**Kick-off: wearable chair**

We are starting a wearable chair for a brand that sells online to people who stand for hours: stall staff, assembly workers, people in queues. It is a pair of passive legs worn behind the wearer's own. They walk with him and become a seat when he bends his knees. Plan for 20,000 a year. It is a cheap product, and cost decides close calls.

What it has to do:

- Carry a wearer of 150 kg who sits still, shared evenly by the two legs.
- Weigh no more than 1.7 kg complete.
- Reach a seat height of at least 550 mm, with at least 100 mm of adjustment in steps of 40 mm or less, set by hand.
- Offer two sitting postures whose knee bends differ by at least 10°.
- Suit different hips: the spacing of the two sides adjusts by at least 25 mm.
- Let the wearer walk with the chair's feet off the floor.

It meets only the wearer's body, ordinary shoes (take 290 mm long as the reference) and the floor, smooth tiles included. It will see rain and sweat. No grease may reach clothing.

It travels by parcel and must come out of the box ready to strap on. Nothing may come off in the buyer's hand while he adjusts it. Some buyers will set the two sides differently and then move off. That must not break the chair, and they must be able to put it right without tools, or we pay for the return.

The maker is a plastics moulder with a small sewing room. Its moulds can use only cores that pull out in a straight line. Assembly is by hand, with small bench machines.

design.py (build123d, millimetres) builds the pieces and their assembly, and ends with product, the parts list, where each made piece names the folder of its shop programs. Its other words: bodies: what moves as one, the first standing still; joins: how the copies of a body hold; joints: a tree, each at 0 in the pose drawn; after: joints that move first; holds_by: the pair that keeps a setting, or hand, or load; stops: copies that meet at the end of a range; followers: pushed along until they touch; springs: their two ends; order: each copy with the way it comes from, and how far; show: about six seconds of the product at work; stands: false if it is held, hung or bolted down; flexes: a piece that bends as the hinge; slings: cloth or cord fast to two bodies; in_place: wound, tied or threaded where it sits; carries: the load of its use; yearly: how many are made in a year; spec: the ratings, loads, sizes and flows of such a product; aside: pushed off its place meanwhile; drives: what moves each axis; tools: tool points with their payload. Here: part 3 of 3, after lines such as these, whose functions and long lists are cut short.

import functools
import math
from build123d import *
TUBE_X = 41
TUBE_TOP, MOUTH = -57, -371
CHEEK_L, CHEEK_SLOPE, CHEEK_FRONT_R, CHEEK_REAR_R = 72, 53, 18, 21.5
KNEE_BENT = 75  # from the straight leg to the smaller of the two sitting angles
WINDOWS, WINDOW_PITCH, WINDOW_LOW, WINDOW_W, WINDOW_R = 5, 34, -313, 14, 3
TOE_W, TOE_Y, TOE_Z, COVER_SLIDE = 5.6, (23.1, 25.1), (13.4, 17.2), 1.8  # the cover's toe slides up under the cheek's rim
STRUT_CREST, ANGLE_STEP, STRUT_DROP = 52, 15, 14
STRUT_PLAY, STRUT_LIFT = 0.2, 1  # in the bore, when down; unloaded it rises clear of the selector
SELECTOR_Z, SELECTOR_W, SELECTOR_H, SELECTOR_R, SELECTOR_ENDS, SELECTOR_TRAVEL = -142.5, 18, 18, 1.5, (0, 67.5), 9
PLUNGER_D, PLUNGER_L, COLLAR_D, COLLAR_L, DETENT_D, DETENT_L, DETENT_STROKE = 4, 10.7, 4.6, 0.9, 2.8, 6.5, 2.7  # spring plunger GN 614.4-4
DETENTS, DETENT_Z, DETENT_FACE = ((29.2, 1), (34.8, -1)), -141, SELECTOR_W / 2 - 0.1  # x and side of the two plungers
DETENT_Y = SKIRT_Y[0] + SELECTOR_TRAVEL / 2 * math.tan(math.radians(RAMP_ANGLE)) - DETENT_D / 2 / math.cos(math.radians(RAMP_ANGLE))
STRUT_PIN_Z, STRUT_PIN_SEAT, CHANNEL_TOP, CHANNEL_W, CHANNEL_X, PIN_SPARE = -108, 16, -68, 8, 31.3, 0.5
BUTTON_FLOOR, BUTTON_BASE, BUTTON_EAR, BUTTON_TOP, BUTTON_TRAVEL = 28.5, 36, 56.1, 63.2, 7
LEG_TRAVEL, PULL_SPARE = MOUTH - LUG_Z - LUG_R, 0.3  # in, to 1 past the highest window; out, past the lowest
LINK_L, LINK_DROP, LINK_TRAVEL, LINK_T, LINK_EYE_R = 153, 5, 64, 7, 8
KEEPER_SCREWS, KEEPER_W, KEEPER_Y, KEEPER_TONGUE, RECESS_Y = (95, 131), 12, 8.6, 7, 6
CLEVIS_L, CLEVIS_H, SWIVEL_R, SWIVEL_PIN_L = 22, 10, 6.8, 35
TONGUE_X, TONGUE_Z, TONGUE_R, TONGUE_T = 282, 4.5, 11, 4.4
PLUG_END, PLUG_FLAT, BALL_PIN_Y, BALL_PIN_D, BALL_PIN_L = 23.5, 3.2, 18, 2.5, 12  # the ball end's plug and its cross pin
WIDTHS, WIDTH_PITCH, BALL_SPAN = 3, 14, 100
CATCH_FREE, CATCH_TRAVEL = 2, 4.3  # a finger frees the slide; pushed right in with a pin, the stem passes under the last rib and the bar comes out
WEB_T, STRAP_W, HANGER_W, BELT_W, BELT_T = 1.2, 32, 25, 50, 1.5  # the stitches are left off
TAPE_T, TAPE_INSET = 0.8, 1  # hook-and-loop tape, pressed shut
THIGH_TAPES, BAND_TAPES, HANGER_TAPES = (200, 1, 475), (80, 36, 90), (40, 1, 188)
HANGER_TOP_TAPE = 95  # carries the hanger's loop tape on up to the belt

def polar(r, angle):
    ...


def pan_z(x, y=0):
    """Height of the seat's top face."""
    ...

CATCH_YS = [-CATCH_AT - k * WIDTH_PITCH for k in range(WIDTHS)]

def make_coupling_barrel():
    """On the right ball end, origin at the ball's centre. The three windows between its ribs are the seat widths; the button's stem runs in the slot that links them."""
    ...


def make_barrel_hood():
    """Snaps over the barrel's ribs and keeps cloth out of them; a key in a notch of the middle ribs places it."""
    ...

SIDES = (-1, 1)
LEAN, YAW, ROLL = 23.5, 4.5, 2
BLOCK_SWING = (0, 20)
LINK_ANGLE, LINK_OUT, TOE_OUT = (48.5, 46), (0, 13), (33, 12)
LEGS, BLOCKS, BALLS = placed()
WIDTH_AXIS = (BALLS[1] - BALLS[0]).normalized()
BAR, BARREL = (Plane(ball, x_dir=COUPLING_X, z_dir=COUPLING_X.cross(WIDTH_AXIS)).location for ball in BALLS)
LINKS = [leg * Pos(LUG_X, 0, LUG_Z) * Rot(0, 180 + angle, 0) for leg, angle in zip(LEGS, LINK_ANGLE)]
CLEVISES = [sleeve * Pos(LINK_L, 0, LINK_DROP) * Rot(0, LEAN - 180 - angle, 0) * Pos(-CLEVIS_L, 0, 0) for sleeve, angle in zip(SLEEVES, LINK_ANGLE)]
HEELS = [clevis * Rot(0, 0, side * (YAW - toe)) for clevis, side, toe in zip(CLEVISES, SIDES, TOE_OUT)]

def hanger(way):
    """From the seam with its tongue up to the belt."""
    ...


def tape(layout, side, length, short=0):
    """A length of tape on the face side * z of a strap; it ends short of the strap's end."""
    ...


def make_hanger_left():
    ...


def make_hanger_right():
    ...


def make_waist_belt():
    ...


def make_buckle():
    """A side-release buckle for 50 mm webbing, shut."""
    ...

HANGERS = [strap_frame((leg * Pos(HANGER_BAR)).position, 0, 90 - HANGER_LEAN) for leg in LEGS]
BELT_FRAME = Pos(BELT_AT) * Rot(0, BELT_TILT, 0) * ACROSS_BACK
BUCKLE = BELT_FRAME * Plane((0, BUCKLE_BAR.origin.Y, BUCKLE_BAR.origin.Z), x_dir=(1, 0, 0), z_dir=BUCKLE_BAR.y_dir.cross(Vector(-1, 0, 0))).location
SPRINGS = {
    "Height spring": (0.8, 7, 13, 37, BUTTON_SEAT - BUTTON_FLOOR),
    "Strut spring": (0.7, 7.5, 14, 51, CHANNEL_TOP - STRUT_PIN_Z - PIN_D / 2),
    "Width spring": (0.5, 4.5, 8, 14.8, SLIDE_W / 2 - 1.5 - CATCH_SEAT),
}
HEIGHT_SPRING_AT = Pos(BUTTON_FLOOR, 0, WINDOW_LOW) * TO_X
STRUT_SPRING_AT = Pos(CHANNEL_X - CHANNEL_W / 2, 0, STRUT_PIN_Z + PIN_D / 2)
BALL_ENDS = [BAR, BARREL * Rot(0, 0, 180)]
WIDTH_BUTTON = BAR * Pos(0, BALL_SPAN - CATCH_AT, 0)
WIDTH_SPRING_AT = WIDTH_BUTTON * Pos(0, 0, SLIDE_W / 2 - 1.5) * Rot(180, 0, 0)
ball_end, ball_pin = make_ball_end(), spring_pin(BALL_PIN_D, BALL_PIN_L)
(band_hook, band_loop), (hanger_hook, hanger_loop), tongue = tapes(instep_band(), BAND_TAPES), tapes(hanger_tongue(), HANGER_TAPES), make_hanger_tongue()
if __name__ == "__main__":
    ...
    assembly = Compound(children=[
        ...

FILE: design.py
        BARREL * make_coupling_barrel(),  # Coupling barrel-1
        BARREL * Pos(0, CATCH_YS[1], 0) * make_barrel_hood(),  # Barrel hood-1
        *[place * ball_end for place in BALL_ENDS],  # Ball end
        *[place * Pos(0, BALL_PIN_Y, 0) * ball_pin for place in BALL_ENDS],  # Ball pin
        HANGERS[0] * make_hanger_left(),  # Hanger left-1
        HANGERS[1] * make_hanger_right(),  # Hanger right-1
        HANGERS[0] * tape(hanger(-1), 1, HANGER_TOP_TAPE),  # Hanger top tape left-1
        HANGERS[1] * tape(hanger(1), 1, HANGER_TOP_TAPE),  # Hanger top tape right-1
        *[place * tongue for place in HANGERS],  # Hanger tongue
        *[place * hanger_hook for place in HANGERS],  # Hanger hook tape
        *[place * hanger_loop for place in HANGERS],  # Hanger loop tape
        BELT_FRAME * make_waist_belt(),  # Waist belt-1
        BUCKLE * make_buckle(),  # Buckle-1
    ])


def point(frame, x=0, y=0, z=0):
    return [round(v, 3) for v in (frame * Pos(x, y, z)).position]


def way(frame, x=0, y=0, z=0):
    return [round(v, 6) for v in (frame * Pos(x, y, z)).position - frame.position]


def made(material, finish, *names):
    return {name: {"folder": name.lower().replace(" ", "_"), "material": material, "finish": finish} for name in names}


# Hinges that swing until two pieces meet, in degrees: the link from the leg's square, the heel from the link, the swivel and the block from their middles
LINK_SWING = ((-99.4, 91), (-100.3, 90.4))
HEEL_SWING, SWIVEL_SWING, BLOCK_RANGE = (-111.5, 87), 79.7, (-31, 32.5)
BALL_RANGES = [{"tilt": tilt, "lean": [-20, 28.5], "turn": [-90, 90]} for tilt in ([-26.5, 6.5], [-7, 27.5])]
DETENT_RANGE = [round(DETENT_Y + DETENT_D / 2 - DETENT_FACE - v, 2) for v in (DETENT_STROKE, 0)]
WIDTH_RANGE = [0, (WIDTHS - 1) * WIDTH_PITCH]
NAMES = ("left", "right")


def leg_parts(k):
    """Bodies, joins, joints, stops, springs and order of assembly of one leg."""
    s, side, leg, link, clevis, heel, block = NAMES[k], SIDES[k], LEGS[k], LINKS[k], CLEVISES[k], HEELS[k], BLOCKS[k]
    one = lambda name: f"{name}-{k + 1}"
    two = lambda name: [f"{name}-{2 * k + 1}", f"{name}-{2 * k + 2}"]
    own = lambda name: f"{name} {s}-1"
    strut_pin, link_pin, heel_pin, stop_pin = (f"Pin-{k + first}" for first in (1, 3, 5, 7))
    shoe_loop, thigh_loop = one("Strap loop"), f"Strap loop-{k + 3}"
    covers, detents = [one("Cheek cover left"), one("Cheek cover right")], ("front detent", "rear detent")
    carrier = ("Coupling bar-1", "Coupling barrel-1")[k]
    taped = {own("Thigh tongue"): [own("Thigh hook tape"), own("Thigh loop tape")], one("Instep band"): [one("Instep hook tape"), one("Instep loop tape")],
             one("Hanger tongue"): [one("Hanger hook tape"), one("Hanger loop tape")], own("Hanger"): [own("Hanger top tape")]}
    with_tapes = lambda copy: [copy, *taped[copy]]
    bodies = {
        f"{s} shoe": [one("Heel piece"), one("Swivel pin"), one("Heel strap"), *with_tapes(one("Instep band")), shoe_loop],
        f"{s} clevis": [one("Heel clevis"), heel_pin],
        f"{s} sleeve": [one("Link sleeve")],
        f"{s} link": [one("Link bar"), one("Keeper"), one("Keeper back"), *two("Keeper screw")],
        f"{s} inner leg": [one("Inner leg"), one("Foot"), one("Foot washer"), link_pin, one("Height spring"), one("Button pin")],
        f"{s} button": [one("Height button")],
        f"{s} shank": [one("Shank"), *covers, *two("Cover screw"), one("Knee pin"), one("Knee clip"), strut_pin, stop_pin, one("Strut spring")],
        f"{s} strut": [one("Stop strut")],
        f"{s} selector": [one("Angle selector"), *two("Detent case")],
        **{f"{s} {name}": [ball] for name, ball in zip(detents, two("Detent ball"))},
        f"{s} seat": [one("Seat arm"), one("Seat cover"), own("Thigh strap"), *with_tapes(own("Thigh tongue")), thigh_loop],
        f"{s} block": [own("Coupling block"), own("Ball cap"), *two("Cap screw"), one("Block pin")],
    }
    joins = [
        [one("Swivel pin"), one("Heel piece"), "press"], [heel_pin, one("Heel clevis"), "press"], [link_pin, one("Inner leg"), "press"],
        *[[one(name), carrier, "press"] for name in ("Ball end", "Ball pin")],
        [strut_pin, one("Shank"), "press"], [stop_pin, one("Shank"), "press"], [one("Block pin"), own("Coupling block"), "press"], [one("Foot"), one("Inner leg"), "press"],
        *[[case, one("Angle selector"), "press"] for case in two("Detent case")], [one("Knee clip"), one("Knee pin"), "snap"],
        [one("Button pin"), one("Inner leg"), "press"], [one("Seat cover"), one("Seat arm"), "weld"],
        [one("Heel strap"), one("Instep band"), "sew"], *[[tape, copy, "sew"] for copy in taped for tape in taped[copy]],
        # These ends go round the bar of a loop or slot and are sewn shut. The taped ends are only threaded through, so that they open and adjust.
        [one("Instep band"), shoe_loop, "sew"], [own("Thigh strap"), thigh_loop, "sew"], *[[own(name), one("Seat arm"), "sew"] for name in ("Thigh strap", "Thigh tongue")],
    ]

    def chain(name, kind, upper, lower, at, axis, span, **more):
        on, moves = (lower, upper) if side < 0 else (upper, lower)
        return {"name": f"{s} {name}", "type": kind, "on": on, "moves": moves, "at": at, "axis": [side * v for v in axis], "range": span, **more}

    def inside(name, on, moves, at, axis, span, **more):
        return {"name": f"{s} {name}", "type": "slide", "on": f"{s} {on}", "moves": f"{s} {moves}", "at": at, "axis": axis, "range": span, **more}

    swivel = side * (YAW - TOE_OUT[k])
    spans = {
        "link pivot": [round(v - LINK_ANGLE[k], 1) for v in LINK_SWING[k]],
        "heel pivot": [round(v + LINK_ANGLE[k] - LEAN, 1) for v in HEEL_SWING],
        "heel swivel": [-SWIVEL_SWING - swivel, SWIVEL_SWING - swivel],
        "coupling pivot": [BLOCK_SWING[k] - v for v in BLOCK_RANGE[::-1]],
        "link slide": [-LINK_OUT[k], LINK_TRAVEL - LINK_OUT[k]],
        "knee": [-KNEE_BENT, ANGLE_STEP],
        "telescope": [-PULL_SPARE, LEG_TRAVEL],
    }
    joints = [  # "hand": these swing freely, and the wearer's foot, thigh or seat holds them
        chain("heel swivel", "hinge", f"{s} clevis", f"{s} shoe", point(heel), way(heel, z=1), spans["heel swivel"], holds_by="hand"),
        chain("heel pivot", "hinge", f"{s} sleeve", f"{s} clevis", point(clevis, CLEVIS_L), way(leg, y=1), spans["heel pivot"], holds_by="hand"),
        chain("link slide", "slide", f"{s} link", f"{s} sleeve", point(link, KEEPER_SCREWS[0]), way(link, 1), spans["link slide"], holds_by="hand"),
        chain("link pivot", "hinge", f"{s} inner leg", f"{s} link", point(link), way(leg, y=1), spans["link pivot"], holds_by="hand"),
        chain("telescope", "slide", f"{s} shank", f"{s} inner leg", point(leg, TUBE_X, 0, MOUTH), way(leg, z=1), spans["telescope"],
              after={f"{s} height lock": BUTTON_TRAVEL}, holds_by=[one("Height button"), one("Shank")]),
        chain("knee", "hinge", f"{s} seat", f"{s} shank", point(leg), way(leg, y=-1), spans["knee"], after={f"{s} selector": SELECTOR_TRAVEL}, holds_by="hand"),
        chain("coupling pivot", "hinge", f"{s} block", f"{s} seat", point(leg, TONGUE_X, 0, TONGUE_Z), way(leg, y=1), spans["coupling pivot"], holds_by="hand"),
        chain("ball", "ball", ("coupling bar", "coupling barrel")[k], f"{s} block", list(BALLS[k]), list(WIDTH_AXIS), BALL_RANGES[k], holds_by="hand"),
    ][::-side] + [
        inside("height lock", "inner leg", "button", point(leg, BUTTON_EAR, 0, WINDOW_LOW), way(leg, -1), [0, BUTTON_TRAVEL]),
        inside("selector", "shank", "selector", point(leg, TUBE_X, 0, SELECTOR_Z), way(leg, 1), [0, SELECTOR_TRAVEL], holds_by=[two("Detent ball")[0], one("Stop strut")]),
        inside("stop", "shank", "strut", point(leg, TUBE_X, 0, TUBE_TOP), way(leg, z=-1), [-STRUT_LIFT, STRUT_DROP], after={f"{s} selector": SELECTOR_TRAVEL}),
        *[inside(name, "selector", name, point(leg, x, out * DETENT_Y, DETENT_Z), way(leg, y=-out), DETENT_RANGE) for name, (x, out) in zip(detents, DETENTS)],
    ]
    meets = {
        "link pivot": ([one("Link sleeve"), one("Foot")], [one("Link sleeve"), one("Shank")]),
        "heel pivot": ([one("Heel clevis"), one("Link sleeve")], [one("Heel piece"), one("Link sleeve")]),
        "heel swivel": ([one("Heel piece"), one("Heel clevis")],) * 2,
        "coupling pivot": ([own("Ball cap"), one("Seat arm")], [own("Coupling block"), one("Seat arm")]),
        "link slide": ([one("Keeper"), one("Link sleeve")],) * 2,
        "knee": ([one("Seat arm"), one("Shank")], [one("Seat arm"), one("Stop strut")]),
        "telescope": ([one("Inner leg"), stop_pin], [one("Inner leg"), one("Shank")]),
    }
    stops = [{"joint": f"{s} {name}", "at": at, "between": pair} for name, pairs in meets.items() for at, pair in zip(spans[name], pairs)]
    followers = [
        {"joint": f"{s} stop", "between": [one("Stop strut"), one("Seat arm")], "toward": -1},
        *[{"joint": f"{s} {name}", "between": [ball, one("Stop strut")], "toward": -1} for name, ball in zip(detents, two("Detent ball"))],
    ]
    springs = [{"copy": one(name), "from": [f"{s} {a}", point(leg * at)], "to": [f"{s} {b}", point(leg * at, z=SPRINGS[name][4])]}
               for name, at, a, b in (("Height spring", HEIGHT_SPRING_AT, "inner leg", "button"), ("Strut spring", STRUT_SPRING_AT, "shank", "strut"))]

    def put(copy, frame=None, travel=0, x=0, y=0, z=0, **more):
        return {"put": [copy], **({"from": way(frame, x, y, z), "travel": travel} if frame else {}), **more}

    order = [
        {"group": f"{s} foot", "steps": [put(one("Foot")), put(one("Foot washer"), leg, 25, z=1)]},
        {"group": f"{s} link", "steps": [
            put(one("Link sleeve")), put(one("Link bar"), link, 150, x=-1), put(one("Keeper back"), link, 20, y=1), put(one("Keeper"), link, 15, y=-1),
            *[put(screw, link, 25, y=-1) for screw in two("Keeper screw")],
            put(one("Heel clevis"), clevis, 30, x=-1), put(heel_pin, clevis, 20, y=1), put(one("Heel piece"), heel, 30, x=-1), put(one("Swivel pin"), heel, 45, z=1)]},
        {"group": f"{s} selector", "steps": [put(one("Angle selector")), *[{"put": [case, ball], "from": way(leg, y=out), "travel": 18}
                                                                           for case, ball, (_, out) in zip(two("Detent case"), two("Detent ball"), DETENTS)]]},
        {"group": f"{s} ball", "steps": [put(carrier), put(one("Ball end"), BALL_ENDS[k], 15, y=-1), put(one("Ball pin"), BALL_ENDS[k], 25, z=1)]},
        {"group": f"{s} arm", "steps": [put(one("Seat arm")), put(one("Seat cover"), leg, 20, z=1)]},
        {"group": f"{s} strut", "steps": [put(one("Stop strut")), put(one("Strut spring"), leg, 20, x=-1)]},
        {"group": f"{s} leg", "steps": [
            put(one("Inner leg")), put(f"@{s} foot", leg, 25, z=-1), put(one("Height spring"), leg, 40, x=1), put(one("Height button"), leg, 35, x=1), put(one("Button pin"), leg, 35, y=1),
            put(one("Shank"), leg, 90, z=1, aside={one("Height button"): way(leg, -BUTTON_TRAVEL)}), put(stop_pin, leg, 25, x=-1),
            put(f"@{s} selector", leg, 90, x=-1), put(f"@{s} strut", leg, 180, z=1),
            put(strut_pin, leg, 40, x=-1, aside={one("Stop strut"): way(leg, z=STRUT_LIFT + PIN_SPARE / 2), one("Strut spring"): way(leg, z=PIN_SPARE / 2)}),
            put(f"@{s} arm", leg, 80, z=1), put(one("Knee pin"), leg, 60, y=-1),
            {"put": [one("Knee clip")], "path": [way(leg, polar(10, -CHEEK_SLOPE)[0], 0, polar(10, -CHEEK_SLOPE)[1]), way(leg, y=15)]},
            *[put(cover, path=[way(leg, z=-COVER_SLIDE), way(leg, y=20 * out)]) for cover, out in zip(covers, SIDES)], *[put(screw, leg, 25, x=1) for screw in two("Cover screw")],
            put(f"@{s} link", link, 40, x=1), put(link_pin, leg, 20, y=1)]},
    ]
    socket = [put(own("Coupling block"), block, 30, z=-1), put(own("Ball cap"), block, 30, z=1), *[put(screw, block, 25, z=1) for screw in two("Cap screw")]]
    hang = [put(f"@{s} leg", path=[way(leg, z=35), way(leg, y=side * 120)]), put(one("Block pin"), block, 25, y=side)]
    # Loops and tapes are sewn to their straps on the bench, and go on with them
    straps = [put(thigh_loop, leg, 150, y=side), put(shoe_loop, heel, 150, y=side),
              *[put(copy, in_place="threaded") for copy in (own("Thigh strap"), one("Heel strap"), *[c for copy in taped for c in with_tapes(copy)])]]
    return dict(bodies=bodies, joins=joins, joints=joints, stops=stops, followers=followers, springs=springs, order=order, socket=socket, hang=hang, straps=straps,
                tongue=with_tapes(one("Hanger tongue")))


LEFT, RIGHT = leg_parts(0), leg_parts(1)
both = lambda key: LEFT[key] + RIGHT[key]
RATED_KG, SIT_X = 150, 220
SEATS = {f"Seat arm-{k + 1}": point(leg, SIT_X, 0, pan_z(SIT_X)) for k, leg in enumerate(LEGS)}


def each(**values):
    return {f"{s} {name.replace('_', ' ')}": value for name, value in values.items() for s in NAMES}


def posture(knee, heel, link, belt, slide, lean):
    return {**each(knee=knee, heel_pivot=heel, link_pivot=link), "belt": belt, "right hanger": belt,
            "right link slide": slide, "right coupling pivot": 0, "left ball.lean": lean, "right ball.lean": lean}


STANDING = posture(-72, 17.5, -27, 62, -7, -3.5)


def bought_tape(kind, width, length):
    """Hook or loop tape off the roll, 330 g a square metre."""
    width -= 2 * TAPE_INSET
    return {"bought": f"sew-on {kind} tape {width} wide, {length} long", "material": "fabric", "finish": "black fabric", "grams": round(width * length * 330e-6, 1)}


def tape_pair(name, width, lengths):
    return {name.format(kind): bought_tape(kind, width, length) for kind, length in zip(("hook", "loop"), lengths[::2])}


PLUNGER = "spring plunger with ball-nosed bolt GN 614.4-4, 3 to 8 N, stroke 2.7"

product = {
    "name": "Wearable chair",
    "yearly": 20000,
    "pieces": {
        **made("PA6-GF30", "black plastic", "Seat arm", "Shank", "Inner leg", "Stop strut", "Angle selector", "Height button", "Coupling bar", "Coupling barrel",
               "Link bar", "Link sleeve", "Strap loop", "Seat cover", "Coupling block left", "Coupling block right", "Ball cap left", "Ball cap right"),
        **made("PA6", "black plastic", "Cheek cover left", "Cheek cover right", "Keeper", "Keeper back", "Heel clevis", "Heel piece", "Barrel hood"),
        **made("acetal (POM)", "#c4d62e plastic", "Width button"),
        **made("TPU", "black plastic", "Ball end"),
        **made("rubber NR", "black rubber", "Foot"),
        **made("bolt steel 23MnB4", "zinc steel", "Knee pin"),
        **made("cold-heading steel C10C", "zinc steel", "Pin"),
        **made("stainless steel 304", "stainless steel", *SPRINGS),
        **made("fabric", "black fabric", "Waist belt", "Hanger left", "Hanger right", "Thigh strap left", "Thigh strap right", "Thigh tongue left", "Thigh tongue right",
               "Heel strap", "Instep band", "Hanger tongue"),
        **tape_pair("Thigh {} tape left", STRAP_W, THIGH_TAPES), **tape_pair("Thigh {} tape right", STRAP_W, THIGH_TAPES),
        **tape_pair("Instep {} tape", STRAP_W, BAND_TAPES), **tape_pair("Hanger {} tape", HANGER_W, HANGER_TAPES),
        **{f"Hanger top tape {s}": bought_tape("loop", HANGER_W, HANGER_TOP_TAPE) for s in NAMES},
        "Cover screw": {"bought": "TAPPING 2.2x13"},
        "Keeper screw": {"bought": "TAPPING 2.9x13", "finish": "blackened steel"},
        "Cap screw": {"bought": "TAPPING 2.9x13", "finish": "blackened steel"},
        "Knee clip": {"bought": "DIN6799 7"},
        "Foot washer": {"bought": "ISO7089 M10"},
        "Detent case": {"bought": PLUNGER, "material": "stainless steel 303", "finish": "stainless steel", "grams": 0.5},
        "Detent ball": {"bought": PLUNGER, "material": "stainless steel 420", "finish": "stainless steel", "grams": 0.3},
        "Swivel pin": {"bought": "grooved pin ISO 8745 4 x 35", "material": "free-cutting steel 11SMnPb30", "finish": "zinc steel", "grams": 3.4},
        "Block pin": {"bought": "spring pin ISO 8752 4 x 14", "material": "spring steel", "finish": "blackened steel", "grams": 0.8},
        "Button pin": {"bought": "spring pin ISO 8752 3 x 28", "material": "spring steel", "finish": "blackened steel", "grams": 0.9},
        "Ball pin": {"bought": "spring pin ISO 8752 2.5 x 12", "material": "spring steel", "finish": "blackened steel", "grams": 0.3},
        "Buckle": {"bought": "side-release buckle for 50 mm webbing, adjustable at both ends", "material": "acetal (POM)", "finish": "black plastic", "grams": 24},
    },
    "bodies": {
        **LEFT["bodies"],
        "coupling bar": ["Coupling bar-1", "Ball end-1", "Ball pin-1", "Width spring-1"], "width button": ["Width button-1"],
        "coupling barrel": ["Coupling barrel-1", "Ball end-2", "Ball pin-2", "Barrel hood-1"],
        "belt": ["Waist belt-1", "Buckle-1", "Hanger left-1", "Hanger right-1", "Hanger top tape left-1", "Hanger top tape right-1", *LEFT["tongue"]],
        **RIGHT["bodies"], "right hanger": RIGHT["tongue"],
    },
    "joins": [
        *both("joins"), ["Barrel hood-1", "Coupling barrel-1", "snap"],
        *[[f"Hanger {s}-1", other, "sew"] for k, s in enumerate(NAMES, 1) for other in ("Waist belt-1", f"Hanger tongue-{k}")], ["Waist belt-1", "Buckle-1", "clamp"],
    ],
    "joints": [
        *LEFT["joints"],
        {"name": "width lock", "type": "slide", "on": "coupling bar", "moves": "width button", "at": point(WIDTH_BUTTON), "axis": way(BAR, z=1), "range": [0, CATCH_TRAVEL]},
        {"name": "seat width", "type": "slide", "on": "coupling bar", "moves": "coupling barrel", "at": point(WIDTH_BUTTON), "axis": list(WIDTH_AXIS),
         "range": WIDTH_RANGE, "after": {"width lock": CATCH_FREE}, "holds_by": ["Width button-1", "Coupling barrel-1"]},
        *RIGHT["joints"],
        *[{"name": name, "type": "hinge", "on": f"{NAMES[k]} seat", "moves": name, "at": point(HANGERS[k]), "axis": [0, 1, 0], "range": [-10, 70],
           "flexes": f"Hanger loop tape-{k + 1}", "holds_by": "hand"} for k, name in enumerate(("belt", "right hanger"))],
    ],
    "drives": [],  # every axis is moved by the wearer
    "tools": [{"on": seat, "at": at, "payload_kg": RATED_KG / 2} for seat, at in SEATS.items()],
    "stops": [*both("stops"), *[{"joint": "seat width", "at": at, "between": ["Width button-1", "Coupling barrel-1"]} for at in WIDTH_RANGE]],
    "followers": both("followers"),
    "springs": [*both("springs"), {"copy": "Width spring-1", "from": ["coupling bar", point(WIDTH_SPRING_AT)], "to": ["width button", point(WIDTH_SPRING_AT, z=SPRINGS["Width spring"][4])]}],
    "slings": [["Hanger right-1", "belt", "right hanger"]],
    "order": [
        *both("order"),
        {"put": ["@left ball"]},
        {"put": ["Width spring-1"], "from": way(BAR, z=-1), "travel": 25},
        {"put": ["Width button-1"], "from": way(BAR, z=-1), "travel": 25},
        {"put": ["@right ball"], "from": list(WIDTH_AXIS), "travel": 65, "aside": {"Width button-1": way(BAR, z=CATCH_TRAVEL)}},
        {"put": ["Barrel hood-1"], "from": way(BARREL, z=1), "travel": 25},
        *both("socket"), *both("hang"), *both("straps"),
        {"put": ["Buckle-1"], "from": [0, 0, 1], "travel": 60},
        {"put": ["Waist belt-1"], "in_place": "threaded"},
    ],
    "show": [
        {"move": posture(-36, 7.5, -10.2, 33.5, -6, -2.2), "seconds": 0.6, "steady": True},
        {"move": STANDING, "seconds": 0.6, "steady": True},
        {"move": {"right coupling pivot": 22, "right knee": -40, "right link pivot": -12.5, "right link slide": 51, "right hanger": 40}, "seconds": 0.7},
        {"move": STANDING, "seconds": 0.7},
        {"move": {**each(height_lock=BUTTON_TRAVEL, selector=SELECTOR_TRAVEL), "width lock": CATCH_FREE}, "seconds": 0.4},
        {"move": {**each(telescope=2 * WINDOW_PITCH, heel_pivot=42.5, link_pivot=-52), "seat width": WIDTH_PITCH}, "seconds": 0.9},
        {"move": {**each(height_lock=0), "width lock": 0}, "seconds": 0.3},
        {"move": posture(-28, 14.5, -10, 32.5, -2, -2), "seconds": 0.7, "steady": True},
        {"move": posture(14.5, -1.5, 11, -5, 1, 0), "seconds": 0.7, "steady": True},
        {"move": {}, "seconds": 0.6},
    ],
    "carries": [{"on": list(SEATS), "newtons": round(RATED_KG * 9.81)}],
    "stands": False,  # the wearer holds it up, and his shoes are its front feet
    "spec": {"grams": 1700, "loads": [{"on": seat, "newtons": round(RATED_KG * 9.81 / 2), "way": [0, 0, -1], "at": at} for seat, at in SEATS.items()]},
}
